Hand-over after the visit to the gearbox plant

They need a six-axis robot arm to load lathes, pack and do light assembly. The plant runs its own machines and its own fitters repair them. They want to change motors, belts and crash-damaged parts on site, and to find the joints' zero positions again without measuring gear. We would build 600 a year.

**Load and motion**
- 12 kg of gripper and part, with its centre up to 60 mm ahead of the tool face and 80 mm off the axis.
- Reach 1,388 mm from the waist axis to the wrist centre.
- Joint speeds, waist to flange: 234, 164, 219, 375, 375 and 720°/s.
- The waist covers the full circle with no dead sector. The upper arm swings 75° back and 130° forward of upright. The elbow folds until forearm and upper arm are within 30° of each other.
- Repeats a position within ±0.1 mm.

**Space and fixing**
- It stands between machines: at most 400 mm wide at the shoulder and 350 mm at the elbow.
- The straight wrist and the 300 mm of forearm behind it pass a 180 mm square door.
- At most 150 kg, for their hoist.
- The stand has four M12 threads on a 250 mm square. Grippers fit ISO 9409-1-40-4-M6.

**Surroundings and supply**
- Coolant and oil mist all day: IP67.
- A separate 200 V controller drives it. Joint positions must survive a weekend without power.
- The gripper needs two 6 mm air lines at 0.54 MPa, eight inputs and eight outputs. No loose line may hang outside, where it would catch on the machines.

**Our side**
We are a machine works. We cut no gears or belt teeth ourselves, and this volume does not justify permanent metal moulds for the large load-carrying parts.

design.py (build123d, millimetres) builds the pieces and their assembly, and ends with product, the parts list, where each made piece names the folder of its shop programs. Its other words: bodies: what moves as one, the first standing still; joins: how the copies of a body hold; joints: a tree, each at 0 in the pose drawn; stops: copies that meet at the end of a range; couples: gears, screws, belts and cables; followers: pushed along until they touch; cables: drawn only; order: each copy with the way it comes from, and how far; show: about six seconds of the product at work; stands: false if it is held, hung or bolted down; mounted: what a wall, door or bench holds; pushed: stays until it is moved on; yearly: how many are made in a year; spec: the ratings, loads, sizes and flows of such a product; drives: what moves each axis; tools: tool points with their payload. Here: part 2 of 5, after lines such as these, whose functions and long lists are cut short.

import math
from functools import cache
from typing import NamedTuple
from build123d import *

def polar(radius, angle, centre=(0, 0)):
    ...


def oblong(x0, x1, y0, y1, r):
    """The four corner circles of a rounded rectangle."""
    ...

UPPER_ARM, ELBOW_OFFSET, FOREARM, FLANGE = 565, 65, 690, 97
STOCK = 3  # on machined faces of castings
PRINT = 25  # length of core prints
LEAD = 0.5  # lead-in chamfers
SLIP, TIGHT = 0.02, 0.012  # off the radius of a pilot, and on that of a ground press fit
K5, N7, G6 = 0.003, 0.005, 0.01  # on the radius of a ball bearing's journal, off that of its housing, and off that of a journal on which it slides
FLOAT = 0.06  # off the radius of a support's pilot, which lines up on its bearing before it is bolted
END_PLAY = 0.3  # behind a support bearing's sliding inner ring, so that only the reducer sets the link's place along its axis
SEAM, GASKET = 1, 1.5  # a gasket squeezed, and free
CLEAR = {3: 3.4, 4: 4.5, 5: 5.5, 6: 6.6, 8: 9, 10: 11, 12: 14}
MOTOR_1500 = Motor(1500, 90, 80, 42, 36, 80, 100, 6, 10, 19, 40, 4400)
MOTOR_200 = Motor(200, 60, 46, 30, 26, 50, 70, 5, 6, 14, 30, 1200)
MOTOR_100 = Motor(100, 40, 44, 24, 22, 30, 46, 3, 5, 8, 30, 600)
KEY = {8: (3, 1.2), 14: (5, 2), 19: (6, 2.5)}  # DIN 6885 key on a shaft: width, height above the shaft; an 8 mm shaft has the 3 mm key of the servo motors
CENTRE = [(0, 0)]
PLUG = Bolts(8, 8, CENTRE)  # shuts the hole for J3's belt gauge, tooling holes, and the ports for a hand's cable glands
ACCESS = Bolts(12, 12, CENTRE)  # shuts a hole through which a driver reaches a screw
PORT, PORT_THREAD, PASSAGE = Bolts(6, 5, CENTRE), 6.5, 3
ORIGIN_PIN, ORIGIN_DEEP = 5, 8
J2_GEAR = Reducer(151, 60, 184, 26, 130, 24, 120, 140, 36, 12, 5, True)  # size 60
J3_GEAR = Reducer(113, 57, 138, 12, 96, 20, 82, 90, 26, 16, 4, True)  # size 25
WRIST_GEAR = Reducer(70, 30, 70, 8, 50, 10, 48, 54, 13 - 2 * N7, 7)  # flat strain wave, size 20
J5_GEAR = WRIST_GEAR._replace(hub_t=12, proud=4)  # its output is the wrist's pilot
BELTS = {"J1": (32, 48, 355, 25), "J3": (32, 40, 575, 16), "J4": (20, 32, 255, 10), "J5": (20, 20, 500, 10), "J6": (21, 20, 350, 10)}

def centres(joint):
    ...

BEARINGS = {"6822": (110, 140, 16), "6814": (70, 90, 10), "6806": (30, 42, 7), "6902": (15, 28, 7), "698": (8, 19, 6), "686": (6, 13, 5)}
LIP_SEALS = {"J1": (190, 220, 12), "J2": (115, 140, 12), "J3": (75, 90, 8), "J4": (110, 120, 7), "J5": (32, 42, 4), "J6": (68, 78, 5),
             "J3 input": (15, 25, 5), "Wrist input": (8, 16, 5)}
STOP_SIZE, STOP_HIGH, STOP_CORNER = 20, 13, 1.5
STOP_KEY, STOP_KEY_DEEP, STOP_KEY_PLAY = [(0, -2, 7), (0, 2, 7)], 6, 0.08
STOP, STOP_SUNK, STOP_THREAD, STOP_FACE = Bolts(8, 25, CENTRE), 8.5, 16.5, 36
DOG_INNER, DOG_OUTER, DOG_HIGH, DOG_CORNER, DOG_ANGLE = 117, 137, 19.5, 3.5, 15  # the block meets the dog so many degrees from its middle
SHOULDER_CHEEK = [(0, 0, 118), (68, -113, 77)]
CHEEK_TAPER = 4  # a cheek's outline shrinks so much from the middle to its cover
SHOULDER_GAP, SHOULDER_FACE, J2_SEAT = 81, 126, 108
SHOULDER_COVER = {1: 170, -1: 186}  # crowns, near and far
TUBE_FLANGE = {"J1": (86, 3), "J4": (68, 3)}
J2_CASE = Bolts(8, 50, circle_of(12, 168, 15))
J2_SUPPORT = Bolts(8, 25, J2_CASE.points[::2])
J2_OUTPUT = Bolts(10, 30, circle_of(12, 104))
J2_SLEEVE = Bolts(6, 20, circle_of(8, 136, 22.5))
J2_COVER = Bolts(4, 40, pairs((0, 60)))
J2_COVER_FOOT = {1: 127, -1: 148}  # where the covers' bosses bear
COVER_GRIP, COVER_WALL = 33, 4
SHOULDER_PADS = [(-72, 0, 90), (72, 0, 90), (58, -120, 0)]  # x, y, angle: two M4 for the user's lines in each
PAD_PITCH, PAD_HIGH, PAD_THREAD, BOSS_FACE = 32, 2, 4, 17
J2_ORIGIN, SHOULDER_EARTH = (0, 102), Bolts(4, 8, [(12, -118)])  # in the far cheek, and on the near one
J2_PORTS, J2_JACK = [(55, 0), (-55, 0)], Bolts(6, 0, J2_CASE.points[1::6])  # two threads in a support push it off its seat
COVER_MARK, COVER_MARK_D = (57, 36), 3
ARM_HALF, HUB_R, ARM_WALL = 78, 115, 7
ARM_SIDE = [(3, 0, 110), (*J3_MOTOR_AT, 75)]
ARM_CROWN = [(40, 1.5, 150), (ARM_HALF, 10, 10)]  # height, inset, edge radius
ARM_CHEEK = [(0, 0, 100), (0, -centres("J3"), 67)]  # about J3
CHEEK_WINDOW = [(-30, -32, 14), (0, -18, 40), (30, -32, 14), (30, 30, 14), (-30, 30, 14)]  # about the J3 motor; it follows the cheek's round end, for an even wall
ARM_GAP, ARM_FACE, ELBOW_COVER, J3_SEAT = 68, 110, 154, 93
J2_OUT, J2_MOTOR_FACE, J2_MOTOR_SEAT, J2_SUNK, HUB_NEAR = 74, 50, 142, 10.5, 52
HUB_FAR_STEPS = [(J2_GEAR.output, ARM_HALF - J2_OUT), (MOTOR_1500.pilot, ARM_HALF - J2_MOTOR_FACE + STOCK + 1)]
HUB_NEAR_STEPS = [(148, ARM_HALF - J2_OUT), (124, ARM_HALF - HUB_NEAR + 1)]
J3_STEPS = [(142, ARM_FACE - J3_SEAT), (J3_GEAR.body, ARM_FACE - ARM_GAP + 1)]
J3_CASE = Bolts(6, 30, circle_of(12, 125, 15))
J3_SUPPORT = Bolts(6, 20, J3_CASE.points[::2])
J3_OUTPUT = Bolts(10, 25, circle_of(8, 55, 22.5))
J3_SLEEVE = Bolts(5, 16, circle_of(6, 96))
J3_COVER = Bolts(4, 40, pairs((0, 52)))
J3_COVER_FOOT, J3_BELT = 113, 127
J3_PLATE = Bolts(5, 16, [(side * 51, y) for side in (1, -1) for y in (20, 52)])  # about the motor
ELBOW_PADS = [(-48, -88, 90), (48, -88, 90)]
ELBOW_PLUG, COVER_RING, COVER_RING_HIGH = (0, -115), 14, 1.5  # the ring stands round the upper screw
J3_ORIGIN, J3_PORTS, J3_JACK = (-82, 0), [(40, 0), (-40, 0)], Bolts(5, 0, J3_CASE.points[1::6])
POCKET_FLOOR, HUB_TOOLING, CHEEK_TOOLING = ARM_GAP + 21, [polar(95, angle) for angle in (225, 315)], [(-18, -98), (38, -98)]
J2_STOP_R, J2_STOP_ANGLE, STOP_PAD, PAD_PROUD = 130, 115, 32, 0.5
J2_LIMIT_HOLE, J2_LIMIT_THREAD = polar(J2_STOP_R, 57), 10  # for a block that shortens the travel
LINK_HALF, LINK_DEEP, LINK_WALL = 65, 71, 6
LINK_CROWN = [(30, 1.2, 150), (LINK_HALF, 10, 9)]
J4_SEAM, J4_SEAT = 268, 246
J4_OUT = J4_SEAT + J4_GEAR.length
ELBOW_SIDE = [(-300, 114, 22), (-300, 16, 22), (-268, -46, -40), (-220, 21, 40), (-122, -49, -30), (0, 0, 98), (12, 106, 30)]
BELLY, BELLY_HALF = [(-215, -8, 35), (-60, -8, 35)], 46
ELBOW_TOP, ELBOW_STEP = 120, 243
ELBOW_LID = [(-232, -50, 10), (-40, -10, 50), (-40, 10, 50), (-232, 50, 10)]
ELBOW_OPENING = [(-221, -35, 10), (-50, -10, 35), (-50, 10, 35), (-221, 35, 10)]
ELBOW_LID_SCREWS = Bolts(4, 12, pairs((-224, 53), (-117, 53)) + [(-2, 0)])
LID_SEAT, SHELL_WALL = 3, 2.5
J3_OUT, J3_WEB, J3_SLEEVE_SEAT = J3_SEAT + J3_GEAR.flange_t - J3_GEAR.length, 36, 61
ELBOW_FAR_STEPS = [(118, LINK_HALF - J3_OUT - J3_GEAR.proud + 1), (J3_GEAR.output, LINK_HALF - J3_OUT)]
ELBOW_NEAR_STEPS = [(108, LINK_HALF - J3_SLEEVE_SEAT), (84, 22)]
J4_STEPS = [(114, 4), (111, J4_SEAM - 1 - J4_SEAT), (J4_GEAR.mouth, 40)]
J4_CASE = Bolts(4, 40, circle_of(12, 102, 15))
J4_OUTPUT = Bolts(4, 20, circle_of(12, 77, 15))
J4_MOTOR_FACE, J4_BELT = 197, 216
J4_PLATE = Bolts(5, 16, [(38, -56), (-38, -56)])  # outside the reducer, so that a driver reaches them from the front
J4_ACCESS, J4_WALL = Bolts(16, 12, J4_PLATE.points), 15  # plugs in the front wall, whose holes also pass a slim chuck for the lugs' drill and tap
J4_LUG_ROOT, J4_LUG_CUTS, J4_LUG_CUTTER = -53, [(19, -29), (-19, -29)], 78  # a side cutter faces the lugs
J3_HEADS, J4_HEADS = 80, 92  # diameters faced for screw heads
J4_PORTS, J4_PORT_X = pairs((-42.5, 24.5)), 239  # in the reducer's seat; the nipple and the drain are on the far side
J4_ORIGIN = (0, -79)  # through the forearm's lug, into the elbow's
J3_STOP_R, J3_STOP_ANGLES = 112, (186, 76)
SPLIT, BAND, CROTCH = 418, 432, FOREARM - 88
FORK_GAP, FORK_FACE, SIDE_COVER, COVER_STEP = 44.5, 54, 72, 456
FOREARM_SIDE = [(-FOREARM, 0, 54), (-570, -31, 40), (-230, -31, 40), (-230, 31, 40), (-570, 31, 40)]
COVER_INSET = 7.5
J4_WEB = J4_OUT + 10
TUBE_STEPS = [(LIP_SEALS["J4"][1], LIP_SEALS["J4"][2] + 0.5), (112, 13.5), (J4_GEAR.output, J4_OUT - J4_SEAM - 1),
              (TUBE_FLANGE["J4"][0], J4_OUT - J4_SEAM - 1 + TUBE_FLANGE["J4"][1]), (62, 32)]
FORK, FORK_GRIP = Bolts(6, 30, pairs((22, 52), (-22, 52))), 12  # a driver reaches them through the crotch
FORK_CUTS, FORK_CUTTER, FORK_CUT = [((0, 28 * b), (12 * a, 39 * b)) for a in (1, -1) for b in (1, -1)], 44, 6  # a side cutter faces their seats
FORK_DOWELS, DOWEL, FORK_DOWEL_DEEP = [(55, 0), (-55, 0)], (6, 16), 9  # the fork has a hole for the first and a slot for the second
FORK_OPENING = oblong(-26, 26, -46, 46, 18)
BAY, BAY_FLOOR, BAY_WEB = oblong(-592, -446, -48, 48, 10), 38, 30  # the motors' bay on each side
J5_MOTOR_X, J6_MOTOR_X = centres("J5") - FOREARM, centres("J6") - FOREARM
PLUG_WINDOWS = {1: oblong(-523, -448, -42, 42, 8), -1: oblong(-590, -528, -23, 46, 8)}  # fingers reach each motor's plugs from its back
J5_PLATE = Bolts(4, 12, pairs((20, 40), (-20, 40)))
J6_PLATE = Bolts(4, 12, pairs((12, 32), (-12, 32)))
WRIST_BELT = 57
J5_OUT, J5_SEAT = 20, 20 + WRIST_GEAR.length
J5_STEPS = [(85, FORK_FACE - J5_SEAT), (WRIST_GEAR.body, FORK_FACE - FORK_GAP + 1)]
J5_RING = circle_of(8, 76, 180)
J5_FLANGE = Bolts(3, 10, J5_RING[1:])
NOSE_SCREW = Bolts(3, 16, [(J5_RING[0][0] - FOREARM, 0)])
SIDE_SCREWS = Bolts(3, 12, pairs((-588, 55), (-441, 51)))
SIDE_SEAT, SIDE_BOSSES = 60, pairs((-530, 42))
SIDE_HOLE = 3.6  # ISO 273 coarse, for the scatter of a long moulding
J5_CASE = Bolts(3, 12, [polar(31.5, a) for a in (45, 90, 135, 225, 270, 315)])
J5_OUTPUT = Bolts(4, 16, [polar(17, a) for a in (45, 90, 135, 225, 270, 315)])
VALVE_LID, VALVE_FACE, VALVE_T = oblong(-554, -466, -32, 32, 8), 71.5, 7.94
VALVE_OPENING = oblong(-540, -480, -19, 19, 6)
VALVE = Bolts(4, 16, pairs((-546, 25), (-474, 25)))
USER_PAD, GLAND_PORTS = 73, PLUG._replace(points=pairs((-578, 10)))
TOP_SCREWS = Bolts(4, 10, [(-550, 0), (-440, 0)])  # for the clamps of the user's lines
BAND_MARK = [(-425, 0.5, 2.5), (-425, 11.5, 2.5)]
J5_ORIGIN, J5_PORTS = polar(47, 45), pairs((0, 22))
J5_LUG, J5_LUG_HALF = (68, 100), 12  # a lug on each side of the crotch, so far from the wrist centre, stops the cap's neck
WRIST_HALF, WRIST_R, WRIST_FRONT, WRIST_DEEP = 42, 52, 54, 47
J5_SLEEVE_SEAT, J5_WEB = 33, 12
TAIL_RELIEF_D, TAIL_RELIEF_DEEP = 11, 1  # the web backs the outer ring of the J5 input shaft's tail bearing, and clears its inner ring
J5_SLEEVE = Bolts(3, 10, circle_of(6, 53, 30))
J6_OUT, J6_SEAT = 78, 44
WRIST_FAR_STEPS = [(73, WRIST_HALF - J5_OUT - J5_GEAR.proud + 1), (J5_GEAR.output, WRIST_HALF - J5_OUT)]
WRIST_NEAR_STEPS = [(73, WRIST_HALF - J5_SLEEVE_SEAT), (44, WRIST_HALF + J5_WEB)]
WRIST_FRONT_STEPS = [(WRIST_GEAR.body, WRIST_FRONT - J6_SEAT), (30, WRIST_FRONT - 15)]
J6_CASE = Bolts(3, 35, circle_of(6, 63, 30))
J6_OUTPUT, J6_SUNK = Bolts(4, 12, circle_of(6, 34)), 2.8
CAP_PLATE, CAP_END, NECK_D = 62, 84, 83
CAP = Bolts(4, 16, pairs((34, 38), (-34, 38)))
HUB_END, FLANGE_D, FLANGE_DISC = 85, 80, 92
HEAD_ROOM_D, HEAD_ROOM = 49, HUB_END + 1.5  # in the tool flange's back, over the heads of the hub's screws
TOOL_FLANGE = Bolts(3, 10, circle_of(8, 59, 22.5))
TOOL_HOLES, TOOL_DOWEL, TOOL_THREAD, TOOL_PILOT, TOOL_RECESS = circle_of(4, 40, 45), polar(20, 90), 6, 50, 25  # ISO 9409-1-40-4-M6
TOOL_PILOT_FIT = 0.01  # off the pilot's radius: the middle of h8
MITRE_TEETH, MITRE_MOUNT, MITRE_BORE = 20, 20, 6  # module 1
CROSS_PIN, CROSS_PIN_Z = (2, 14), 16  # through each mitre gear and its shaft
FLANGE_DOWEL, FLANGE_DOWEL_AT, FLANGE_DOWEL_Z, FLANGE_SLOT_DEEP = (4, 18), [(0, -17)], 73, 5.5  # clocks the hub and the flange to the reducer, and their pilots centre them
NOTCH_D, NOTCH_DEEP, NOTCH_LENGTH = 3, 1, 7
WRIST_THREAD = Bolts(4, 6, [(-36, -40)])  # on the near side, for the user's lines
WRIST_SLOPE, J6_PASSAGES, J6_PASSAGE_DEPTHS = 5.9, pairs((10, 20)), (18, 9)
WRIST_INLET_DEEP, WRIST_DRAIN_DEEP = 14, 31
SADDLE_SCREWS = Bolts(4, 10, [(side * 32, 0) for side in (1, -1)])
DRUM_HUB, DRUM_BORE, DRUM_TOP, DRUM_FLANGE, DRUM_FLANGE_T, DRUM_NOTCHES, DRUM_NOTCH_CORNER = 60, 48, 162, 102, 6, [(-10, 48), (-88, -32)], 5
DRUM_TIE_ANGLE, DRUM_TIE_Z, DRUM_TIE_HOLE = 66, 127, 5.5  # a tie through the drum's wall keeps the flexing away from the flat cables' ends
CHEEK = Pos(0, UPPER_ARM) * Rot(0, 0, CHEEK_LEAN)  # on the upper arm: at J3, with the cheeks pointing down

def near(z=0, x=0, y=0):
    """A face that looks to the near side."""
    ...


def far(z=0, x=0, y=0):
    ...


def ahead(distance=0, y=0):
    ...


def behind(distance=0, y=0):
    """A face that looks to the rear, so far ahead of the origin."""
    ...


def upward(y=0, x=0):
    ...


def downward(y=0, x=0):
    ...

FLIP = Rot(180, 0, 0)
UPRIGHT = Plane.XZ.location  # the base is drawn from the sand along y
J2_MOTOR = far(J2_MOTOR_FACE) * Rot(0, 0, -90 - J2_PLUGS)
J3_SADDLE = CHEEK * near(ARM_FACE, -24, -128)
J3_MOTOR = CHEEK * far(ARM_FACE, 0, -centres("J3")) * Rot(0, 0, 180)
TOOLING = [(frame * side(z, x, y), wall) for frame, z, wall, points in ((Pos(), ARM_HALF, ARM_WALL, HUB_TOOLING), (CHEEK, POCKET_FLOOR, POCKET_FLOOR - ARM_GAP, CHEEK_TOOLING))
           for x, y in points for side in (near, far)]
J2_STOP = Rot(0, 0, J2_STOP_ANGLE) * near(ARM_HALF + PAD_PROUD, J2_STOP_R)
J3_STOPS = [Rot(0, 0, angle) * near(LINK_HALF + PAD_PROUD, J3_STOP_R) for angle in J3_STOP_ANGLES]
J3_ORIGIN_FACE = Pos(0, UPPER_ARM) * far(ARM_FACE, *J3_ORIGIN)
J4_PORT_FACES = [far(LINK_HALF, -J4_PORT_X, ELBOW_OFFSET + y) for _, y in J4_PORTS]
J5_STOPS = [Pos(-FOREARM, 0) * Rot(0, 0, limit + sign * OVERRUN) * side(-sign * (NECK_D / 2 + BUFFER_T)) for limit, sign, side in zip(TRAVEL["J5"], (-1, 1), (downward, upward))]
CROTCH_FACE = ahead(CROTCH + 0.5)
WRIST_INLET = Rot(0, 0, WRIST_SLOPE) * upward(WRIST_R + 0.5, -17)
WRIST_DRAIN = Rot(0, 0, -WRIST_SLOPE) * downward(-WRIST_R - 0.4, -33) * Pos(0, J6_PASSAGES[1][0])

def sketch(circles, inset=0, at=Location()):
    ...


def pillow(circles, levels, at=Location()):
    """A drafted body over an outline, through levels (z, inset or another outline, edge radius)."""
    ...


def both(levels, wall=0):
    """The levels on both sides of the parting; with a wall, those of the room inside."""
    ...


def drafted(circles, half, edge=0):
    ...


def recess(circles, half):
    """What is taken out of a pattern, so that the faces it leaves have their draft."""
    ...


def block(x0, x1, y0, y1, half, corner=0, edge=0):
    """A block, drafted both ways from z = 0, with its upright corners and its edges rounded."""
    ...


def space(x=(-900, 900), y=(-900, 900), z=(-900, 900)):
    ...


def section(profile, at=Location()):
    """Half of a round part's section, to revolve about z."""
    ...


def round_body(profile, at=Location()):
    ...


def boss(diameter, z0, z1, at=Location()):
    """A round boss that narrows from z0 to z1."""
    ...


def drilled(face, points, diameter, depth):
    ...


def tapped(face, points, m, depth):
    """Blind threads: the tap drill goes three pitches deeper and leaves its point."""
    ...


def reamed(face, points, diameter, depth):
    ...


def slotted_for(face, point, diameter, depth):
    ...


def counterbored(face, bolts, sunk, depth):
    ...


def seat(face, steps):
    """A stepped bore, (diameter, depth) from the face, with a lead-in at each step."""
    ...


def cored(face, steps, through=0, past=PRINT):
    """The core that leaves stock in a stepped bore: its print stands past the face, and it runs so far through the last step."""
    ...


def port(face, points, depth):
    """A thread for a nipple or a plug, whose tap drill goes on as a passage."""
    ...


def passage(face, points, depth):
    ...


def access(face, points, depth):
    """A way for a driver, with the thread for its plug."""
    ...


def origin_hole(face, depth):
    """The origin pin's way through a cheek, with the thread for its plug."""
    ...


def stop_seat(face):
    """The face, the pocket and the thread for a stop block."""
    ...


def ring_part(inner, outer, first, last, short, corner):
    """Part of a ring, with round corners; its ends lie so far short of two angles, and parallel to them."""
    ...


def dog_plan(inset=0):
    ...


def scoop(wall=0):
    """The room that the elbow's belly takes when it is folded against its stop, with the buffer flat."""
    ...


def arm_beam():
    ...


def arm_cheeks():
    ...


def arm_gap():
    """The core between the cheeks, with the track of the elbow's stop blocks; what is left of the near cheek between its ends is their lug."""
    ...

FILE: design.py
@cache
def arm_core():
    window = pillow(CHEEK_WINDOW, [(44, 0, 0), (ARM_FACE + STOCK + 15, 2, 0)], CHEEK * Pos(0, -centres("J3")))
    pocket = pillow(oblong(-54, 54, -112, -84, 12), [(POCKET_FLOOR, 1.5, 4), (ARM_FACE + STOCK, 0, 0), (ARM_FACE + 16, 1, 0)], CHEEK)
    with BuildPart() as core:
        add(pillow(ARM_SIDE, both(ARM_CROWN, ARM_WALL)))
        add(drafted([(0, 0, HUB_R - ARM_WALL + 1)], ARM_HALF - ARM_WALL, edge=4))
        add(scoop(ARM_WALL), mode=Mode.SUBTRACT)
        # Bosses for the J2 reducer and motor, the pivot sleeve, the stop, the limit block and the origin pin
        add([boss(138, ARM_HALF, J2_MOTOR_FACE - STOCK, far()), boss(158, ARM_HALF, HUB_NEAR)], mode=Mode.SUBTRACT)
        add([boss(30, ARM_HALF, 47, Pos(*polar(J2_STOP_R, J2_STOP_ANGLE))), boss(22, ARM_HALF, 54, Pos(*J2_LIMIT_HOLE)), boss(16, ARM_HALF, 62, far(0, *J2_ORIGIN))], mode=Mode.SUBTRACT)
        add([cored(far(ARM_HALF), HUB_FAR_STEPS, through=4), cored(near(ARM_HALF), HUB_NEAR_STEPS, through=4)])
        add([window, window.mirror(Plane.XY), pocket, pocket.mirror(Plane.XY)])
        add([cored(CHEEK * side(ARM_FACE), J3_STEPS, through=4) for side in (near, far)])
    return core.part


def make_upper_arm():
    with BuildPart() as cheeks:
        add(arm_cheeks())
        add(arm_gap(), mode=Mode.SUBTRACT)
    with BuildPart() as arm:
        add(arm_beam())
        add(scoop(), mode=Mode.SUBTRACT)
        add(cheeks.part)
        add(arm_core(), mode=Mode.SUBTRACT)
        add(space(z=(-ARM_FACE, ARM_FACE)), mode=Mode.INTERSECT)
        seat(far(ARM_HALF), HUB_FAR_STEPS)
        drilled(near(STOCK + 1 - J2_MOTOR_FACE), [(0, 0)], J2_MOTOR_SEAT, STOCK + 1)
        counterbored(near(-J2_MOTOR_FACE), J2_OUTPUT, J2_SUNK, J2_OUT - J2_MOTOR_FACE)
        tapped(J2_MOTOR * FLIP, MOTOR_1500.points, MOTOR_1500.m, 13)
        seat(near(ARM_HALF), HUB_NEAR_STEPS)
        tapped(near(J2_OUT), J2_SLEEVE.points, J2_SLEEVE.m, 14)
        stop_seat(J2_STOP)
        reamed(far(ARM_HALF, *J2_ORIGIN), CENTRE, ORIGIN_PIN, ORIGIN_DEEP)
        origin_hole(J3_ORIGIN_FACE, ARM_FACE - ARM_GAP)
        for face, wall in TOOLING:
            drilled(face, CENTRE, PLUG.m, wall + 1)
        tapped(near(ARM_HALF + 1.5), [J2_LIMIT_HOLE], J2_LIMIT_THREAD, 15)
        for side, bolts in ((near, J3_SUPPORT), (far, J3_CASE)):
            seat(CHEEK * side(ARM_FACE), J3_STEPS)
            tapped(CHEEK * side(J3_SEAT), bolts.points, bolts.m, 14)
        tapped(J3_MOTOR, J3_PLATE.points, J3_PLATE.m, 11)
        tapped(J3_SADDLE, SADDLE_SCREWS.points, SADDLE_SCREWS.m, 10)
    return arm.part


BELLY_CROWN = [(20, 0.6, 40), (BELLY_HALF, 6, 20)]


@cache
def elbow_pattern():
    with BuildPart() as elbow:
        add(pillow(ELBOW_SIDE, both(LINK_CROWN)))
        add(pillow(BELLY, both(BELLY_CROWN)))
        add(drafted(oblong(-290, -200, -22, 20, 8), 14, edge=4))  # the lug for the J4 origin pin
        add([boss(STOP_PAD - 4, 0, LINK_HALF + PAD_PROUD + 2, Pos(*polar(J3_STOP_R, angle))) for angle in J3_STOP_ANGLES])
        add(recess(oblong(-400, -J4_SEAM - STOCK, -200, 300, 5), 80), mode=Mode.SUBTRACT)
        add(recess(oblong(-ELBOW_STEP + STOCK + 1, 200, ELBOW_TOP + STOCK + 1, 300, 4), 80), mode=Mode.SUBTRACT)
        add(cored(far(LINK_HALF), ELBOW_FAR_STEPS[:1], past=0.5), mode=Mode.SUBTRACT)
    return elbow.part


@cache
def elbow_core():
    with BuildPart() as core:
        add(pillow(ELBOW_SIDE, both(LINK_CROWN, LINK_WALL)))
        add(pillow(BELLY, both(BELLY_CROWN, LINK_WALL)))
        add(space(x=(-J4_SEAT + J4_WALL, 900), y=(-900, ELBOW_TOP - 13)), mode=Mode.INTERSECT)
        extrude(sketch(ELBOW_OPENING, at=upward(ELBOW_TOP - 16)), 16 + STOCK + 4)
        add(block(-233, -13, ELBOW_TOP + 2, ELBOW_TOP + PRINT + 5, 47))
        # Bosses for the J3 reducer, the pivot sleeve, the stops and the origin pin, and lugs for the J4 motor plate
        add(round_body([(0, J3_WEB - STOCK), (36, J3_WEB - STOCK), (44, J3_OUT - 7), (66, J3_OUT - 7), (66, LINK_HALF), (0, LINK_HALF)], far()), mode=Mode.SUBTRACT)
        add([boss(120, LINK_HALF, 44), boss(16, LINK_HALF, 49, far(0, *J3_ORIGIN))], mode=Mode.SUBTRACT)
        add([boss(28, LINK_HALF, 33, Pos(*polar(J3_STOP_R, angle))) for angle in J3_STOP_ANGLES], mode=Mode.SUBTRACT)
        lugs = ahead(J4_MOTOR_FACE, ELBOW_OFFSET)
        for x, y in J4_PLATE.points:
            extrude(sketch([(x, y, 6), (math.copysign(LINK_HALF, x), J4_LUG_ROOT, 10)], at=lugs), -16, mode=Mode.SUBTRACT)
            extrude(sketch([(x, y, 5.5)], at=lugs), STOCK, mode=Mode.SUBTRACT)
        add([cored(ahead(J4_SEAM - 1, ELBOW_OFFSET), J4_STEPS, through=1), cored(near(LINK_HALF), ELBOW_NEAR_STEPS, through=4)])
    return core.part


def make_elbow():
    with BuildPart() as elbow:
        add(elbow_pattern())
        add(elbow_core(), mode=Mode.SUBTRACT)
        add([space(x=(-900, 1 - J4_SEAM)), space(x=(-ELBOW_STEP, 900), y=(ELBOW_TOP, 900))], mode=Mode.SUBTRACT)
        tapped(upward(ELBOW_TOP), ELBOW_LID_SCREWS.points, ELBOW_LID_SCREWS.m, 9.2)
        seat(far(LINK_HALF), ELBOW_FAR_STEPS)
        seat(near(LINK_HALF), ELBOW_NEAR_STEPS)
        tapped(near(J3_SLEEVE_SEAT), J3_SLEEVE.points, J3_SLEEVE.m, 10)
        drilled(near(STOCK + 1 - J3_WEB), [(0, 0)], J3_HEADS, STOCK + 1)
        drilled(near(-J3_WEB), J3_OUTPUT.points, CLEAR[J3_OUTPUT.m], J3_OUT - J3_WEB)
        for stop in J3_STOPS:
            stop_seat(stop)
        reamed(far(LINK_HALF, *J3_ORIGIN), CENTRE, ORIGIN_PIN, ORIGIN_DEEP)
        seat(ahead(J4_SEAM - 1, ELBOW_OFFSET), J4_STEPS)
        tapped(ahead(J4_SEAT, ELBOW_OFFSET), J4_CASE.points, J4_CASE.m, 11.2)
        drilled(ahead(J4_MOTOR_FACE + STOCK + 1, ELBOW_OFFSET), J4_LUG_CUTS, J4_LUG_CUTTER, STOCK + 1)
        drilled(ahead(J4_MOTOR_FACE, ELBOW_OFFSET), J4_PLATE.points, J4_PLATE.m, 16)
        for point in J4_ACCESS.points:
            seat(ahead(J4_SEAM - 1, ELBOW_OFFSET) * Pos(*point), [(J4_ACCESS.m, J4_SEAM - 1 - J4_SEAT + J4_WALL)])
        reamed(ahead(J4_SEAM - 1, ELBOW_OFFSET), [J4_ORIGIN], ORIGIN_PIN, ORIGIN_DEEP)
        passage(ahead(J4_SEAT, ELBOW_OFFSET), J4_PORTS, J4_SEAT - J4_PORT_X)
        for face in J4_PORT_FACES:
            port(face, CENTRE, LINK_HALF + J4_PORTS[0][0] + PASSAGE / 2)
    return elbow.part


@cache
def forearm_skin(wall=0):
    return pillow(FOREARM_SIDE, both(LINK_CROWN, wall))


@cache
def tube_pattern():
    with BuildPart() as tube:
        add(forearm_skin())
        add(drafted(oblong(-288, -250, -87, -50, 8), 14, edge=4))  # the lug for the J4 origin pin
        add(block(-SPLIT - STOCK - 1, -J4_SEAM + STOCK, -120, 120, 80), mode=Mode.INTERSECT)
    return tube.part


@cache
def tube_core():
    with BuildPart() as core:
        add(forearm_skin(LINK_WALL))
        add(space(x=(-SPLIT + 20, -J4_WEB - STOCK)), mode=Mode.INTERSECT)
        add(cored(ahead(SPLIT), [(96, 22)], through=4))
        add(cored(behind(J4_SEAM + 1), TUBE_STEPS, through=4))
    return core.part


def make_forearm_tube():
    with BuildPart() as tube:
        add(tube_pattern())
        add(tube_core(), mode=Mode.SUBTRACT)
        add(space(x=(-SPLIT, -J4_SEAM - 1)), mode=Mode.INTERSECT)
        seat(behind(J4_SEAM + 1), TUBE_STEPS)
        drilled(ahead(J4_WEB + STOCK + 1), [(0, 0)], J4_HEADS, STOCK + 1)
        drilled(ahead(J4_WEB), J4_OUTPUT.points, CLEAR[J4_OUTPUT.m], J4_WEB - J4_OUT)
        drilled(behind(J4_SEAM + 1), [J4_ORIGIN], ORIGIN_PIN, 20)
        drilled(ahead(SPLIT), FORK.points, FORK.m, 20)
        reamed(ahead(SPLIT), FORK_DOWELS, DOWEL[0], DOWEL[1] / 2)
    return tube.part


@cache
def fork_pattern():
    side = pillow(oblong(-800, -BAND - STOCK, -120, 120, 5), [(FORK_FACE + STOCK, 0, 0), (LINK_HALF + 5, -0.5, 0)])
    mark = pillow(BAND_MARK, [(LINK_HALF - 2, 0, 0), (LINK_HALF + 1, 0.2, 0)])
    with BuildPart() as fork:
        add([forearm_skin(), mark, mark.mirror(Plane.XY)])
        add(block(-557, -463, -VALVE_FACE - STOCK - 1, -55, 35, corner=9))  # the pad of the valve bay
        add(block(-CROTCH + 4, -562, 55, USER_PAD, 22, corner=6, edge=2))  # the pad for the user's lines
        add(recess(oblong(-SPLIT + STOCK + 1, 0, -200, 200, 5), 80), mode=Mode.SUBTRACT)
        add([side, side.mirror(Plane.XY)], mode=Mode.SUBTRACT)
    return fork.part


@cache
def fork_gap():
    """The core between the cheeks, which leaves the lugs of the J5 stops."""
    with BuildPart() as gap:
        add(drafted(oblong(-FOREARM - 80, -CROTCH, -92, 92, 8), FORK_GAP, edge=4))
        for stop in J5_STOPS:
            extrude(sketch(oblong(-J5_LUG[1], -J5_LUG[0], -J5_LUG_HALF, J5_LUG_HALF, 2), at=stop), 30, dir=-stop.z_axis.direction, mode=Mode.SUBTRACT)
        add([cored(side(FORK_FACE, -FOREARM), J5_STEPS, through=4, past=15) for side in (near, far)])
    return gap.part


@cache
def fork_core():
    bay = pillow(BAY, [(BAY_FLOOR + STOCK, 3.5, 0), (FORK_FACE + STOCK, 2.5, 0), (FORK_FACE + 18, 3.5, 0)])
    with BuildPart() as core:
        add(forearm_skin(LINK_WALL))
        add(space(x=(-CROTCH + LINK_WALL + 1, -BAND), z=(-BAY_WEB, BAY_WEB)), mode=Mode.INTERSECT)
        add([bay, bay.mirror(Plane.XY)])
        for x, motor in ((J5_MOTOR_X, MOTOR_200), (J6_MOTOR_X, MOTOR_100)):
            half = motor.square / 2 + 3
            extrude(sketch(oblong(x - half, x + half, -half, half, 8)), BAY_FLOOR + STOCK + 1, both=True)
        for side, window in PLUG_WINDOWS.items():
            extrude(sketch(window), BAY_FLOOR + STOCK + 1, dir=(0, 0, side))
        extrude(sketch(FORK_OPENING, at=behind(BAND + 1)), BAND - SPLIT + 9)
        add(block(-SPLIT + 1, -SPLIT + PRINT + 5, -48, 48, 28))
        extrude(sketch(VALVE_OPENING, at=downward(-55)), VALVE_FACE + 8 - 55)
        add(block(-543, -477, -VALVE_FACE - PRINT, -VALVE_FACE - 1, 22))
    return core.part


def make_forearm_fork():
    with BuildPart() as fork:
        add(fork_pattern())
        add([fork_core(), fork_gap()], mode=Mode.SUBTRACT)
        add(space(x=(-900, -SPLIT), y=(-VALVE_FACE, 900)), mode=Mode.INTERSECT)
        add([space(x=(-900, -BAND), z=z) for z in ((FORK_FACE, 900), (-900, -FORK_FACE))], mode=Mode.SUBTRACT)
        for side, x, plate in ((near, J6_MOTOR_X, J6_PLATE), (far, J5_MOTOR_X, J5_PLATE)):
            extrude(sketch(BAY, at=side(BAY_FLOOR)), FORK_FACE - BAY_FLOOR, mode=Mode.SUBTRACT)
            drilled(side(BAY_FLOOR, x), plate.points, plate.m, BAY_FLOOR - BAY_WEB)
            seat(side(FORK_FACE, -FOREARM), J5_STEPS)
            drilled(side(J5_SEAT, -FOREARM), J5_RING, J5_FLANGE.m, J5_SEAT - FORK_GAP)
            tapped(side(FORK_FACE), SIDE_SCREWS.points, SIDE_SCREWS.m, 7)
        origin_hole(far(FORK_FACE, J5_ORIGIN[0] - FOREARM, J5_ORIGIN[1]), FORK_FACE - FORK_GAP)
        for start, end in FORK_CUTS:
            extrude(sketch([(*start, FORK_CUTTER / 2), (*end, FORK_CUTTER / 2)], at=ahead(SPLIT + FORK_GRIP)), FORK_CUT, dir=(-1, 0, 0), mode=Mode.SUBTRACT)
        drilled(behind(SPLIT), FORK.points, CLEAR[FORK.m], FORK_GRIP)
        access(CROTCH_FACE * near(0.5), FORK.points, ACCESS.length + 3)
        drilled(upward(LINK_DEEP), TOP_SCREWS.points, TOP_SCREWS.m, LINK_WALL + 1)
        reamed(behind(SPLIT), FORK_DOWELS[:1], DOWEL[0], FORK_DOWEL_DEEP)
        slotted_for(behind(SPLIT), FORK_DOWELS[1], DOWEL[0], FORK_DOWEL_DEEP)
        drilled(downward(-VALVE_FACE), VALVE.points, VALVE.m, 10)
        drilled(upward(USER_PAD), GLAND_PORTS.points, GLAND_PORTS.m, 14)
    return fork.part


@cache
def wrist_pattern():
    front = -WRIST_FRONT - STOCK + 6
    with BuildPart() as wrist:
        add(drafted([(0, 0, WRIST_R + 0.5), (front, WRIST_DEEP - 6.5, 7), (front, 6.5 - WRIST_DEEP, 7)], WRIST_HALF + 2))
        add(cored(far(WRIST_HALF), WRIST_FAR_STEPS[:1], past=3), mode=Mode.SUBTRACT)
    return wrist.part


@cache
def wrist_core():
    with BuildPart() as core:
        add([cored(near(WRIST_HALF), WRIST_NEAR_STEPS), cored(ahead(WRIST_FRONT), WRIST_FRONT_STEPS, through=8)])
        add(pillow([(3, 0, WRIST_R - 10), (-20, 33, 9), (-20, -33, 9)], [(STOCK - J5_WEB, 0, 4), (J5_SLEEVE_SEAT - 12, 1, 4)]))
    return core.part

def make_wrist_housing():
    with BuildPart() as wrist:
        add(wrist_pattern())
        add(wrist_core(), mode=Mode.SUBTRACT)
        add(space(x=(-WRIST_FRONT, 900), z=(-WRIST_HALF, WRIST_HALF)), mode=Mode.INTERSECT)
        seat(far(WRIST_HALF), WRIST_FAR_STEPS)
        drilled(far(J5_OUT), CENTRE, TAIL_RELIEF_D, TAIL_RELIEF_DEEP)
        drilled(far(J5_OUT), J5_OUTPUT.points, CLEAR[J5_OUTPUT.m], J5_OUT - J5_WEB)
        seat(near(WRIST_HALF), WRIST_NEAR_STEPS)
        tapped(near(J5_SLEEVE_SEAT), J5_SLEEVE.points, J5_SLEEVE.m, 6)
        seat(ahead(WRIST_FRONT), WRIST_FRONT_STEPS)
        tapped(ahead(J6_SEAT), J6_CASE.points, J6_CASE.m, 7)
        tapped(ahead(WRIST_FRONT), CAP.points, CAP.m, 9.5)
        tapped(near(WRIST_HALF), WRIST_THREAD.points, WRIST_THREAD.m, WRIST_THREAD.length)
        reamed(far(WRIST_HALF, *J5_ORIGIN), CENTRE, ORIGIN_PIN, ORIGIN_DEEP)
        port(WRIST_INLET, CENTRE, WRIST_INLET_DEEP)
        drilled(WRIST_INLET * near(1), CENTRE, PORT.m, 1)
        port(WRIST_DRAIN, CENTRE, WRIST_DRAIN_DEEP)
        for point, depth in zip(J6_PASSAGES, J6_PASSAGE_DEPTHS):
            passage(ahead(J6_SEAT), [point], depth)
    return wrist.part


# ======== Covers (the rim on z = 0)

def pad_holes(pads):
    return [polar(way * PAD_PITCH / 2, angle, (x, y)) for x, y, angle in pads for way in (1, -1)]


def teardrop_shell(cheek, height, wall=0):
    rim = CHEEK_TAPER + wall
    core_print = [(-STOCK - 12, rim + 0.6, 0)] if wall else []
    return pillow(cheek, core_print + [(-STOCK, rim - 0.1, 0), (height - 4 - wall, rim + 2, 14 - wall), (height - wall, CHEEK_TAPER + 38, 20)])


def teardrop_pattern(cheek, height, pads, rings=()):
    """A crowned body with its pads and rings."""
    with BuildPart() as cover:
        add(teardrop_shell(cheek, height))
        for x, y, angle in pads:
            add(pillow([(*polar(way * PAD_PITCH / 2, angle, (x, y)), 7.5) for way in (1, -1)], [(height - 6, 0, 0), (height + PAD_HIGH, 1, 1)]))
        for point in rings:
            add(boss(COVER_RING, height - 3, height + COVER_RING_HIGH, Pos(*point)))
    return cover.part


def teardrop_core(cheek, height, pads, bolts, foot, plugs=()):
    """The room in a cover, which leaves bosses for its screws and plugs."""
    with BuildPart() as core:
        add(teardrop_shell(cheek, height, COVER_WALL))
        add([boss(12, height, foot - STOCK, Pos(*point)) for point in bolts.points], mode=Mode.SUBTRACT)
        add([boss(10, height, height - 8.5, Pos(*point)) for point in pad_holes(pads)], mode=Mode.SUBTRACT)
        for point in plugs:
            add(boss(16, height, height - PLUG.length, Pos(*point)), mode=Mode.SUBTRACT)
    return core.part


def teardrop_cover(cheek, height, pads, bolts, foot, plugs=(), rings=(), marks=()):
    with BuildPart() as cover:
        add(teardrop_pattern(cheek, height, pads, rings))
        add(teardrop_core(cheek, height, pads, bolts, foot, plugs), mode=Mode.SUBTRACT)
        add(space(z=(0, 900)), mode=Mode.INTERSECT)
        if foot:
            drilled(near(foot), bolts.points, BOSS_FACE, STOCK + 1)
        counterbored(near(height + PAD_HIGH), bolts, height + PAD_HIGH - foot - COVER_GRIP, height + PAD_HIGH - foot)
        tapped(near(height + PAD_HIGH), pad_holes(pads), PAD_THREAD, 6)
        if plugs:
            drilled(near(height), plugs, PLUG.m, PLUG.length)
        if marks:
            drilled(near(height), marks, COVER_MARK_D, COVER_WALL / 2)
    return cover.part


def shoulder_cover_sizes(side):
    rim = SHOULDER_FACE + SEAM
    return ([(x, side * y, r) for x, y, r in SHOULDER_CHEEK], SHOULDER_COVER[side] - rim, [(x, side * y, a) for x, y, a in SHOULDER_PADS], J2_COVER, J2_COVER_FOOT[side] - rim)


ELBOW_COVER_SIZES = (ARM_CHEEK, ELBOW_COVER - ARM_FACE - SEAM, ELBOW_PADS, J3_COVER, J3_COVER_FOOT - ARM_FACE - SEAM, [ELBOW_PLUG], J3_COVER.points[:1])


def make_shoulder_cover_near():
    return teardrop_cover(*shoulder_cover_sizes(1), marks=[COVER_MARK])


def make_shoulder_cover_far():
    return teardrop_cover(*shoulder_cover_sizes(-1))


def make_elbow_cover():
    return teardrop_cover(*ELBOW_COVER_SIZES)


SIDE_PLAN = [(x, y, r - COVER_INSET) for x, y, r in FOREARM_SIDE[:2]] + [(-BAND - 11, side * (LINK_DEEP - COVER_INSET - 10), 10) for side in (-1, 1)] + [(*FOREARM_SIDE[4][:2], FOREARM_SIDE[4][2] - COVER_INSET)]
SIDE_RIM = FORK_FACE + SEAM


def side_cover_body(wall=0):
    """The forearm cover's outside; with a wall, the room in it."""
    height, low = SIDE_COVER - SIDE_RIM - wall, SIDE_SEAT - SIDE_RIM - wall
    step = -COVER_STEP - wall
    notches = [[(x, y, 3.6), (x, y * 2, 3.6)] for x, y in SIDE_SCREWS.points[:2]] + [[(x, y, 3.6), (x - 30, y, 3.6)] for x, y in NOSE_SCREW.points]
    with BuildPart() as cover:
        add(pillow(SIDE_PLAN, [(-bool(wall), wall, 0), (height, wall + 0.7, 7 - wall)]))
        with BuildSketch(Plane.XZ) as profile:
            Polygon((step - 30, height + 1), (step - 30, height + 0.2), (step - 3, height + 0.2), (step + 3, low), (-400, low), (-400, height + 1), align=None)
            fillet(profile.vertices().filter_by_position(Axis.X, step - 4, step - 2), 8 - wall)
            fillet(profile.vertices().filter_by_position(Axis.X, step + 2.9, step + 3.1), 2 + wall)
        extrude(amount=80, both=True, mode=Mode.SUBTRACT)
        add([pillow(notch, [(-2 if wall else low, -wall, 0), (20, -wall - 0.6, 0)]) for notch in notches], mode=Mode.SUBTRACT)
        if wall:
            add([boss(9, 4, -2, Pos(*point)) for point in SIDE_SCREWS.points[2:]], mode=Mode.SUBTRACT)
    return cover.part


def make_forearm_cover():
    height = SIDE_COVER - SIDE_RIM
    with BuildPart() as cover:
        add(side_cover_body())
        add(side_cover_body(SHELL_WALL), mode=Mode.SUBTRACT)
        add([round_body([(0, -1), (6.5, -1), (6, 0.8), (2, 0.8), (1.6, 0), (0, 0)], near(height, *point)) for point in SIDE_BOSSES])
        add(boss(6.6, 1, -SEAM, Pos(*NOSE_SCREW.points[0])))
        drilled(near(SIDE_SEAT - SIDE_RIM), SIDE_SCREWS.points + NOSE_SCREW.points, SIDE_HOLE, 7)
    return cover.part


def elbow_lid_body(wall=0):
    """The lid's outside, which carries on the forearm's crown; with a wall, the room in it."""
    top = ELBOW_OFFSET + LINK_DEEP - ELBOW_TOP - SEAM
    notches = [[(x, y, 4.4), (x, y * 2, 4.4) if y else (x + 30, y, 4.4)] for x, y in ELBOW_LID_SCREWS.points]
    with BuildPart() as lid:
        add(pillow(ELBOW_LID, [(-bool(wall), wall, 0), (20, wall + 0.8, 0)]))
        add(pillow([(-300, top - 250, 250), (-62, top - 250, 250)], both(LINK_CROWN, wall), UPRIGHT), mode=Mode.INTERSECT)
        add([pillow(notch, [(-2 if wall else LID_SEAT, -wall, 0), (20, -wall - 0.6, 0)]) for notch in notches], mode=Mode.SUBTRACT)
    return lid.part


def make_elbow_lid():
    with BuildPart() as lid:
        add(elbow_lid_body())
        add(elbow_lid_body(SHELL_WALL), mode=Mode.SUBTRACT)
        drilled(near(LID_SEAT), ELBOW_LID_SCREWS.points, CLEAR[ELBOW_LID_SCREWS.m], LID_SEAT)
    return lid.part


# ======== Turned parts: profiles are (radius, z, chamfer)

def sleeve_profile(flange, seat_z, thick, joint, bearing, end, bore):
    """A hollow pivot: its flange pilots in the inner link, then come the seal's track and the bearing's journal."""
    track, journal, shoulder = LIP_SEALS[joint][0] / 2, BEARINGS[bearing][0] / 2 - G6, end - BEARINGS[bearing][2] - END_PLAY
    return [(bore / 2, seat_z, 1), (flange / 2 - SLIP, seat_z, LEAD), (flange / 2 - SLIP, seat_z + thick, LEAD), (track, seat_z + thick),
            (track, shoulder, 1), (journal, shoulder), (journal, end, LEAD), (bore / 2, end, 1.5)]


def support_profile(gear, seat_z, thick, bearing, start, end, dome, face, hole):
    """The housing of a support bearing, which bolts to the near cheek as the reducer does to the far one."""
    outside = BEARINGS[bearing][1] / 2 - N7
    return [(outside, start, 1), (gear.body / 2 - FLOAT, start, LEAD), (gear.body / 2 - FLOAT, seat_z), (gear.flange / 2, seat_z, LEAD), (gear.flange / 2, seat_z + thick, LEAD),
            (dome / 2, seat_z + thick), (dome / 2, face, 1), (hole / 2, face, 2), (hole / 2, end + 1), (round(outside) - 4, end + 1), (round(outside) - 4, end), (outside, end)]


def tube_profile(joint, outside, bore, length):
    """A cable tube, with its flange above z = 0."""
    flange, thick = TUBE_FLANGE[joint]
    return [(bore / 2, -length, 0.8), (outside / 2, -length, 0.3), (outside / 2, 0), (flange / 2 - 0.1, 0), (flange / 2 - 0.1, thick, LEAD), (bore / 2, thick, 1.5)]


J2_BEARING_END, J3_BEARING_END, J5_BEARING_END = 118, 94, 53
J2_BACK, J3_BACK = J2_OUT + J2_GEAR.length, J3_OUT + J3_GEAR.length
J3_GEAR_TOP = J3_BACK - 3  # where the input gear stops against its shaft's collar
J3_BEARINGS, J5_BEARING, J5_TAIL_BEARING = (104, 117), 43, J5_OUT  # where each begins
J5_TAIL_SHOULDER = J5_TAIL_BEARING + BEARINGS["686"][2] + END_PLAY  # stops the shaft when the wave generator pulls it into the cup
J5_SPIGOT, J5_BOSS, DRUM_SEAT = J5_SEAT - 2, FORK_FACE + 0.5, J2_BEARING_END - DRUM_FLANGE_T
INPUT_SEALS = {"J3 input shaft": 116.5, "J5 input shaft": J5_BOSS, "J6 cross shaft": 46.5}  # the backs of the seals that keep the grease from the belts
CROSS_BEARINGS, J6_BEARINGS = (MITRE_MOUNT, 47), (MITRE_MOUNT, J6_SEAT)
SHAFT_END = WRIST_BELT + BELTS["J5"][3] + 1.5
FLANGE_T = 8
SEAT_698, SEAT_6902, SEAT_6806 = (BEARINGS[size][1] / 2 - N7 for size in ("698", "6902", "6806"))
PROFILES = {
    "J1 cable tube": tube_profile("J1", 50, 46, 112),
    "J4 cable tube": tube_profile("J4", 25, 22, 78),
    "J2 sleeve": sleeve_profile(HUB_NEAR_STEPS[0][0], J2_OUT, FLANGE_T, "J2", "6822", J2_BEARING_END, 100)[:-1] + [(DRUM_FLANGE / 2, J2_BEARING_END, LEAD), (DRUM_FLANGE / 2, DRUM_SEAT), (50, DRUM_SEAT)],
    "J2 cable drum": [(DRUM_BORE / 2, DRUM_SEAT, LEAD), (DRUM_FLANGE / 2 - 0.03, DRUM_SEAT, LEAD), (DRUM_FLANGE / 2 - 0.03, J2_BEARING_END, LEAD), (DRUM_HUB / 2, J2_BEARING_END), (DRUM_HUB / 2, DRUM_TOP, 1.5), (DRUM_BORE / 2, DRUM_TOP, LEAD)],
    "J3 sleeve": sleeve_profile(ELBOW_NEAR_STEPS[0][0], J3_SLEEVE_SEAT, FLANGE_T, "J3", "6814", J3_BEARING_END, 60),
    "J2 support": support_profile(J2_GEAR, J2_SEAT, 10, "6822", 90, J2_BEARING_END, 150, J2_COVER_FOOT[1], DRUM_FLANGE + 2),
    "J3 support": support_profile(J3_GEAR, J3_SEAT, FLANGE_T, "6814", 76, J3_BEARING_END, 113, J3_COVER_FOOT, 62),
    "J2 grease cap": [(0, J2_BACK - 2), (J2_GEAR.mouth / 2 - SLIP, J2_BACK - 2, LEAD), (J2_GEAR.mouth / 2 - SLIP, J2_BACK), (J2_GEAR.flange / 2, J2_BACK, LEAD),
                      (J2_GEAR.flange / 2, J2_BACK + FLANGE_T, LEAD), (75, J2_BACK + FLANGE_T), (75, J2_COVER_FOOT[-1], 1), (0, J2_COVER_FOOT[-1])],
    "J3 input housing": [(SEAT_6902, J3_BACK - 2, LEAD), (J3_GEAR.mouth / 2 - SLIP, J3_BACK - 2, LEAD), (J3_GEAR.mouth / 2 - SLIP, J3_BACK), (J3_GEAR.flange / 2, J3_BACK, LEAD),
                         (J3_GEAR.flange / 2, J3_COVER_FOOT, LEAD), (21, J3_COVER_FOOT), (21, 124, LEAD), (SEAT_6902, 124, LEAD), (SEAT_6902, J3_BEARINGS[1]), (12.5, J3_BEARINGS[1], 0.3), (12.5, 111), (SEAT_6902, 111)],
    "J3 input shaft": [(0, J3_GEAR_TOP - 19), (7 + 2 * K5, J3_GEAR_TOP - 19, LEAD), (7 + 2 * K5, J3_GEAR_TOP), (9, J3_GEAR_TOP), (9, J3_BEARINGS[0]), (7.5 + K5, J3_BEARINGS[0]), (7.5 + K5, 124, 0.3), (7 - TIGHT, 124), (7 - TIGHT, 144, LEAD), (0, 144)],
    "J5 input cover": [(SEAT_698, J5_BEARING, 0.3), (12.5, J5_BEARING, 0.3), (12.5, J5_SPIGOT), (J5_GEAR.mouth / 2 - SLIP, J5_SPIGOT, LEAD), (J5_GEAR.mouth / 2 - SLIP, J5_SEAT), (42, J5_SEAT, 0.3),
                       (42, FORK_FACE, 0.3), (13, FORK_FACE), (13, J5_BOSS), (8, J5_BOSS, 0.3), (8, J5_BEARING + 6), (SEAT_698, J5_BEARING + 6)],
    "J5 input shaft": [(0, J5_TAIL_BEARING), (3 + K5, J5_TAIL_BEARING, 0.3), (3 + K5, J5_TAIL_SHOULDER), (4 + TIGHT, J5_TAIL_SHOULDER, 0.3), (4 + TIGHT, J5_BEARING - 1), (5.5, J5_BEARING - 1),
                       (5.5, J5_BEARING), (4 + K5, J5_BEARING), (4 + K5, SHAFT_END, LEAD), (0, SHAFT_END)],
    "J5 sleeve": [(SEAT_698, MITRE_MOUNT, 0.3), (14, MITRE_MOUNT, LEAD), (14, 28), (22 - SLIP, 28, LEAD), (22 - SLIP, J5_SLEEVE_SEAT), (31, J5_SLEEVE_SEAT, 0.3), (31, J5_SLEEVE_SEAT + 5, 0.3), (16, J5_SLEEVE_SEAT + 5),
                  (16, 46 - END_PLAY, 0.3), (15 - G6, 46 - END_PLAY), (15 - G6, J5_BEARING_END, LEAD), (SEAT_698, J5_BEARING_END, 0.3), (SEAT_698, CROSS_BEARINGS[1]),
                  (8, CROSS_BEARINGS[1], 0.3), (8, MITRE_MOUNT + 6), (SEAT_698, MITRE_MOUNT + 6)],
    "J5 support": [(SEAT_6806, 42, LEAD), (WRIST_GEAR.body / 2 - FLOAT, 42, LEAD), (WRIST_GEAR.body / 2 - FLOAT, J5_SEAT), (42, J5_SEAT, 0.3), (42, FORK_FACE, 0.3), (24, FORK_FACE), (24, FORK_FACE + 1),
                   (19, FORK_FACE + 1), (19, J5_BEARING_END), (SEAT_6806, J5_BEARING_END)],
    "J6 cross shaft": [(0, 8), (3 - TIGHT, 8, 0.3), (3 - TIGHT, MITRE_MOUNT), (4 + K5, MITRE_MOUNT, 0.3), (4 + K5, J5_BEARING_END), (5.5, J5_BEARING_END), (5.5, WRIST_BELT - 1.5),
                       (4 - TIGHT, WRIST_BELT - 1.5), (4 - TIGHT, SHAFT_END, LEAD), (0, SHAFT_END)],
    "J6 input housing": [(SEAT_698, MITRE_MOUNT, 0.3), (15 - SLIP, MITRE_MOUNT, LEAD), (15 - SLIP, J6_SEAT), (WRIST_GEAR.body / 2 - 0.1, J6_SEAT, LEAD), (WRIST_GEAR.body / 2 - 0.1, J6_SEAT + 4, 0.3),
                         (WRIST_GEAR.mouth / 2 - SLIP, J6_SEAT + 4), (WRIST_GEAR.mouth / 2 - SLIP, J6_SEAT + 6, LEAD), (SEAT_698, J6_SEAT + 6, 0.3), (SEAT_698, J6_SEAT), (8, J6_SEAT), (8, MITRE_MOUNT + 6), (SEAT_698, MITRE_MOUNT + 6)],
    "J6 input shaft": [(0, 8), (3 - TIGHT, 8, 0.3), (3 - TIGHT, MITRE_MOUNT), (4 + K5, MITRE_MOUNT, 0.3), (4 + K5, J6_SEAT + 6), (5.5, J6_SEAT + 6), (5.5, J6_SEAT + 7), (4 + TIGHT, J6_SEAT + 7), (4 + TIGHT, 58, LEAD), (0, 58)],
    "Output hub": [(0, J6_OUT), (WRIST_GEAR.output / 2, J6_OUT), (WRIST_GEAR.output / 2, J6_OUT - 1.5, 0.3), (LIP_SEALS["J6"][0] / 2, J6_OUT - 1.5, 1), (LIP_SEALS["J6"][0] / 2, HUB_END, LEAD),
                   (TOOL_RECESS / 2 - SLIP, HUB_END), (TOOL_RECESS / 2 - SLIP, HEAD_ROOM + 2.5, LEAD), (0, HEAD_ROOM + 2.5)],
    "Tool flange": [(TOOL_RECESS / 2, HEAD_ROOM, LEAD), (HEAD_ROOM_D / 2, HEAD_ROOM), (HEAD_ROOM_D / 2, HUB_END), (FLANGE_D / 2, HUB_END, LEAD), (FLANGE_D / 2, FLANGE_DISC, 1),
                    (TOOL_PILOT / 2 - TOOL_PILOT_FIT, FLANGE_DISC), (TOOL_PILOT / 2 - TOOL_PILOT_FIT, FLANGE, LEAD), (TOOL_RECESS / 2, FLANGE, LEAD)],
}
# The radii that are ground, outside and inside; on a sleeve the first is the seal's track, which is hardened
GROUND = {"J2 sleeve": ([LIP_SEALS["J2"][0] / 2, BEARINGS["6822"][0] / 2 - G6, HUB_NEAR_STEPS[0][0] / 2 - SLIP], []),
          "J3 sleeve": ([LIP_SEALS["J3"][0] / 2, BEARINGS["6814"][0] / 2 - G6, ELBOW_NEAR_STEPS[0][0] / 2 - SLIP], []),
          "J5 sleeve": ([LIP_SEALS["J5"][0] / 2, BEARINGS["6806"][0] / 2 - G6], [SEAT_698]),
          **{name: (sorted({r for r, *_ in PROFILES[name] if r % 0.5}), []) for name in PROFILES if name.endswith("shaft")}}
KEYS = {14: 16, 8: 10}  # the length of the key on each size of shaft
KEYWAYS = {"J3 input shaft": (14, [J3_BELT + 7, J3_GEAR_TOP - 9]), "J5 input shaft": (8, [WRIST_BELT + 5]), "J6 cross shaft": (8, [WRIST_BELT + 5])}  # shaft, middles: the pulley's comes first


def key_plan(shaft_d):
    width = KEY[shaft_d][0]
    return [(side * (KEYS[shaft_d] - width) / 2, 0, width / 2) for side in (-1, 1)]


def keyway_floors(name):
    shaft_d, middles = KEYWAYS[name]
    width, high = KEY[shaft_d]
    return [Location(Plane((0, shaft_d / 2 + high - width, middle), x_dir=(0, 0, 1), z_dir=(0, 1, 0))) for middle in middles]


def radial_face(radius, z):
    return Location(Plane((radius, 0, z), x_dir=(0, 1, 0), z_dir=(1, 0, 0)))


def turned(name):
    revolve(section(PROFILES[name]), Axis.Z)


def through(face, bolts, depth):
    drilled(face, bolts.points, CLEAR[bolts.m], depth)


def plain(name):
    with BuildPart() as part:
        turned(name)
    return part.part


def shaft(name):
    with BuildPart() as part:
        turned(name)
        if name in KEYWAYS:
            extrude([sketch(key_plan(KEYWAYS[name][0]), at=floor) for floor in keyway_floors(name)], 10, dir=(0, 1, 0), mode=Mode.SUBTRACT)
        if name.startswith("J6"):
            drilled(radial_face(MITRE_BORE / 2, CROSS_PIN_Z), CENTRE, CROSS_PIN[0], MITRE_BORE)
    return part.part


def make_j1_cable_tube():
    return plain("J1 cable tube")


def make_j4_cable_tube():
    return plain("J4 cable tube")


def make_j3_input_shaft():
    return shaft("J3 input shaft")


def make_j5_input_shaft():
    return shaft("J5 input shaft")


def make_j6_cross_shaft():
    return shaft("J6 cross shaft")


def make_j6_input_shaft():
    return shaft("J6 input shaft")


def make_j2_sleeve():
    with BuildPart() as sleeve:
        turned("J2 sleeve")
        through(near(J2_OUT + FLANGE_T), J2_SLEEVE, FLANGE_T)
    return sleeve.part


def drum_notch(first, last, inset=0):
    return ring_part(DRUM_HUB / 2 + 0.5 + inset, DRUM_FLANGE / 2 + 10 - inset, first, last, inset, DRUM_NOTCH_CORNER - inset)


DRUM_TIE_FACE = Rot(0, 0, DRUM_TIE_ANGLE) * radial_face(DRUM_HUB / 2, DRUM_TIE_Z)


def make_j2_cable_drum():
    """The harness goes through one notch of its flange, and the J2 motor's own two cables through the other."""
    with BuildPart() as drum:
        turned("J2 cable drum")
        extrude([near(DRUM_SEAT) * drum_notch(*angles) for angles in DRUM_NOTCHES], DRUM_FLANGE_T, dir=(0, 0, 1), mode=Mode.SUBTRACT)
        drilled(DRUM_TIE_FACE, CENTRE, DRUM_TIE_HOLE, DRUM_HUB / 2)
    return drum.part


def make_j3_sleeve():
    with BuildPart() as sleeve:
        turned("J3 sleeve")
        through(near(J3_SLEEVE_SEAT + FLANGE_T), J3_SLEEVE, FLANGE_T)
    return sleeve.part


def make_j5_sleeve():
    with BuildPart() as sleeve:
        turned("J5 sleeve")
        through(near(J5_SLEEVE_SEAT + 5), J5_SLEEVE, 5)
    return sleeve.part


def make_j2_support():
    with BuildPart() as support:
        turned("J2 support")
        through(near(J2_SEAT + 10), J2_SUPPORT, 10)
        drilled(near(J2_SEAT + 10), J2_JACK.points, J2_JACK.m, 10)
        drilled(near(J2_COVER_FOOT[1]), J2_COVER.points, J2_COVER.m, J2_COVER_FOOT[1] - J2_BEARING_END - 1)
    return support.part


def make_j3_support():
    with BuildPart() as support:
        turned("J3 support")
        through(near(J3_SEAT + FLANGE_T), J3_SUPPORT, FLANGE_T)
        drilled(near(J3_SEAT + FLANGE_T), J3_JACK.points, J3_JACK.m, FLANGE_T)
        tapped(near(J3_COVER_FOOT), J3_COVER.points, J3_COVER.m, 7.5)
    return support.part


def make_j5_support():
    with BuildPart() as support:
        turned("J5 support")
        drilled(near(FORK_FACE), J5_RING, CLEAR[J5_FLANGE.m], FORK_FACE - J5_SEAT)
    return support.part


def make_j2_grease_cap():
    face = near(J2_COVER_FOOT[-1])
    with BuildPart() as cap:
        turned("J2 grease cap")
        through(near(J2_BACK + FLANGE_T), J2_CASE, FLANGE_T)
        tapped(face, J2_COVER.points, J2_COVER.m, 7.5)
        port(face, J2_PORTS, J2_COVER_FOOT[-1] - J2_BACK + 2)
    return cap.part


def make_j3_input_housing():
    with BuildPart() as housing:
        turned("J3 input housing")
        through(near(J3_COVER_FOOT), J3_CASE, FLANGE_T)
        drilled(near(J3_COVER_FOOT), J3_COVER.points, J3_COVER.m, FLANGE_T)
        drilled(near(J3_COVER_FOOT), J3_PORTS, PORT.m, FLANGE_T + 2)
    return housing.part


def make_j5_input_cover():
    with BuildPart() as cover:
        turned("J5 input cover")
        drilled(near(FORK_FACE), J5_RING + J5_CASE.points, CLEAR[J5_FLANGE.m], FORK_FACE - J5_SEAT)
        drilled(near(FORK_FACE), J5_PORTS, PORT.m, FORK_FACE - J5_SPIGOT)
    return cover.part


def make_j6_input_housing():
    with BuildPart() as housing:
        turned("J6 input housing")
        through(near(J6_SEAT + 4), J6_CASE, 4)
        drilled(near(J6_SEAT + 6), J6_PASSAGES, PASSAGE, 6)
    return housing.part


def make_output_hub():
    with BuildPart() as hub:
        turned("Output hub")
        counterbored(near(HUB_END), J6_OUTPUT, J6_SUNK, HUB_END - J6_OUT)
        drilled(near(HUB_END), TOOL_FLANGE.points, TOOL_FLANGE.m, HUB_END - J6_OUT + 1.5)
        slotted_for(near(HUB_END), FLANGE_DOWEL_AT[0], FLANGE_DOWEL[0], HUB_END - J6_OUT)
    return hub.part


def notch(diameter):
    """The middle of J6's origin notch, on top of a rim."""
    return [(0, diameter / 2 + NOTCH_D / 2 - NOTCH_DEEP)]


def make_tool_flange():
    """ISO 9409-1-40-4-M6."""
    with BuildPart() as flange:
        turned("Tool flange")
        counterbored(near(FLANGE_DISC), TOOL_FLANGE, 3.2, FLANGE_DISC - HUB_END)
        drilled(near(FLANGE), TOOL_HOLES + [TOOL_DOWEL], TOOL_THREAD, FLANGE - HUB_END)
        slotted_for(near(HEAD_ROOM + FLANGE_SLOT_DEEP), FLANGE_DOWEL_AT[0], FLANGE_DOWEL[0], FLANGE_SLOT_DEEP)
        drilled(near(FLANGE_DISC), notch(FLANGE_D), NOTCH_D, NOTCH_LENGTH)
    return flange.part


CAP_PLAN = oblong(-WRIST_HALF, WRIST_HALF, -WRIST_DEEP, WRIST_DEEP, 7)
CAP_STEPS = [(LIP_SEALS["J6"][1], LIP_SEALS["J6"][2] + 0.5), (WRIST_GEAR.body, CAP_END - WRIST_FRONT + 1)]


def make_wrist_cap():
    with BuildPart() as cap:
        extrude(sketch(CAP_PLAN, at=near(WRIST_FRONT)), CAP_PLATE - WRIST_FRONT)
        extrude(sketch([(0, 0, NECK_D / 2)], at=near(CAP_PLATE)), CAP_END - CAP_PLATE)
        seat(near(CAP_END), CAP_STEPS)
        through(near(CAP_PLATE), CAP, CAP_PLATE - WRIST_FRONT)
        drilled(near(CAP_END), notch(NECK_D), NOTCH_D, NOTCH_LENGTH)
    return cap.part


STOP_PLAN = oblong(-STOP_SIZE / 2, STOP_SIZE / 2, -STOP_SIZE / 2, STOP_SIZE / 2, STOP_CORNER)


def make_stop_block():
    with BuildPart() as stop:
        extrude(sketch(STOP_PLAN), STOP_HIGH)
        extrude(sketch(STOP_KEY, STOP_KEY_PLAY), LEAD - STOP_KEY_DEEP)
        counterbored(near(STOP_HIGH), STOP, STOP_SUNK, STOP_HIGH + STOP_KEY_DEEP)
    return stop.part


def make_j1_dog():
    """It slides in its greased track, and the shoulder's skirt keeps it there."""
    with BuildPart() as dog:
        extrude(dog_plan(), DOG_HIGH, dir=(0, 0, 1))
    return dog.part
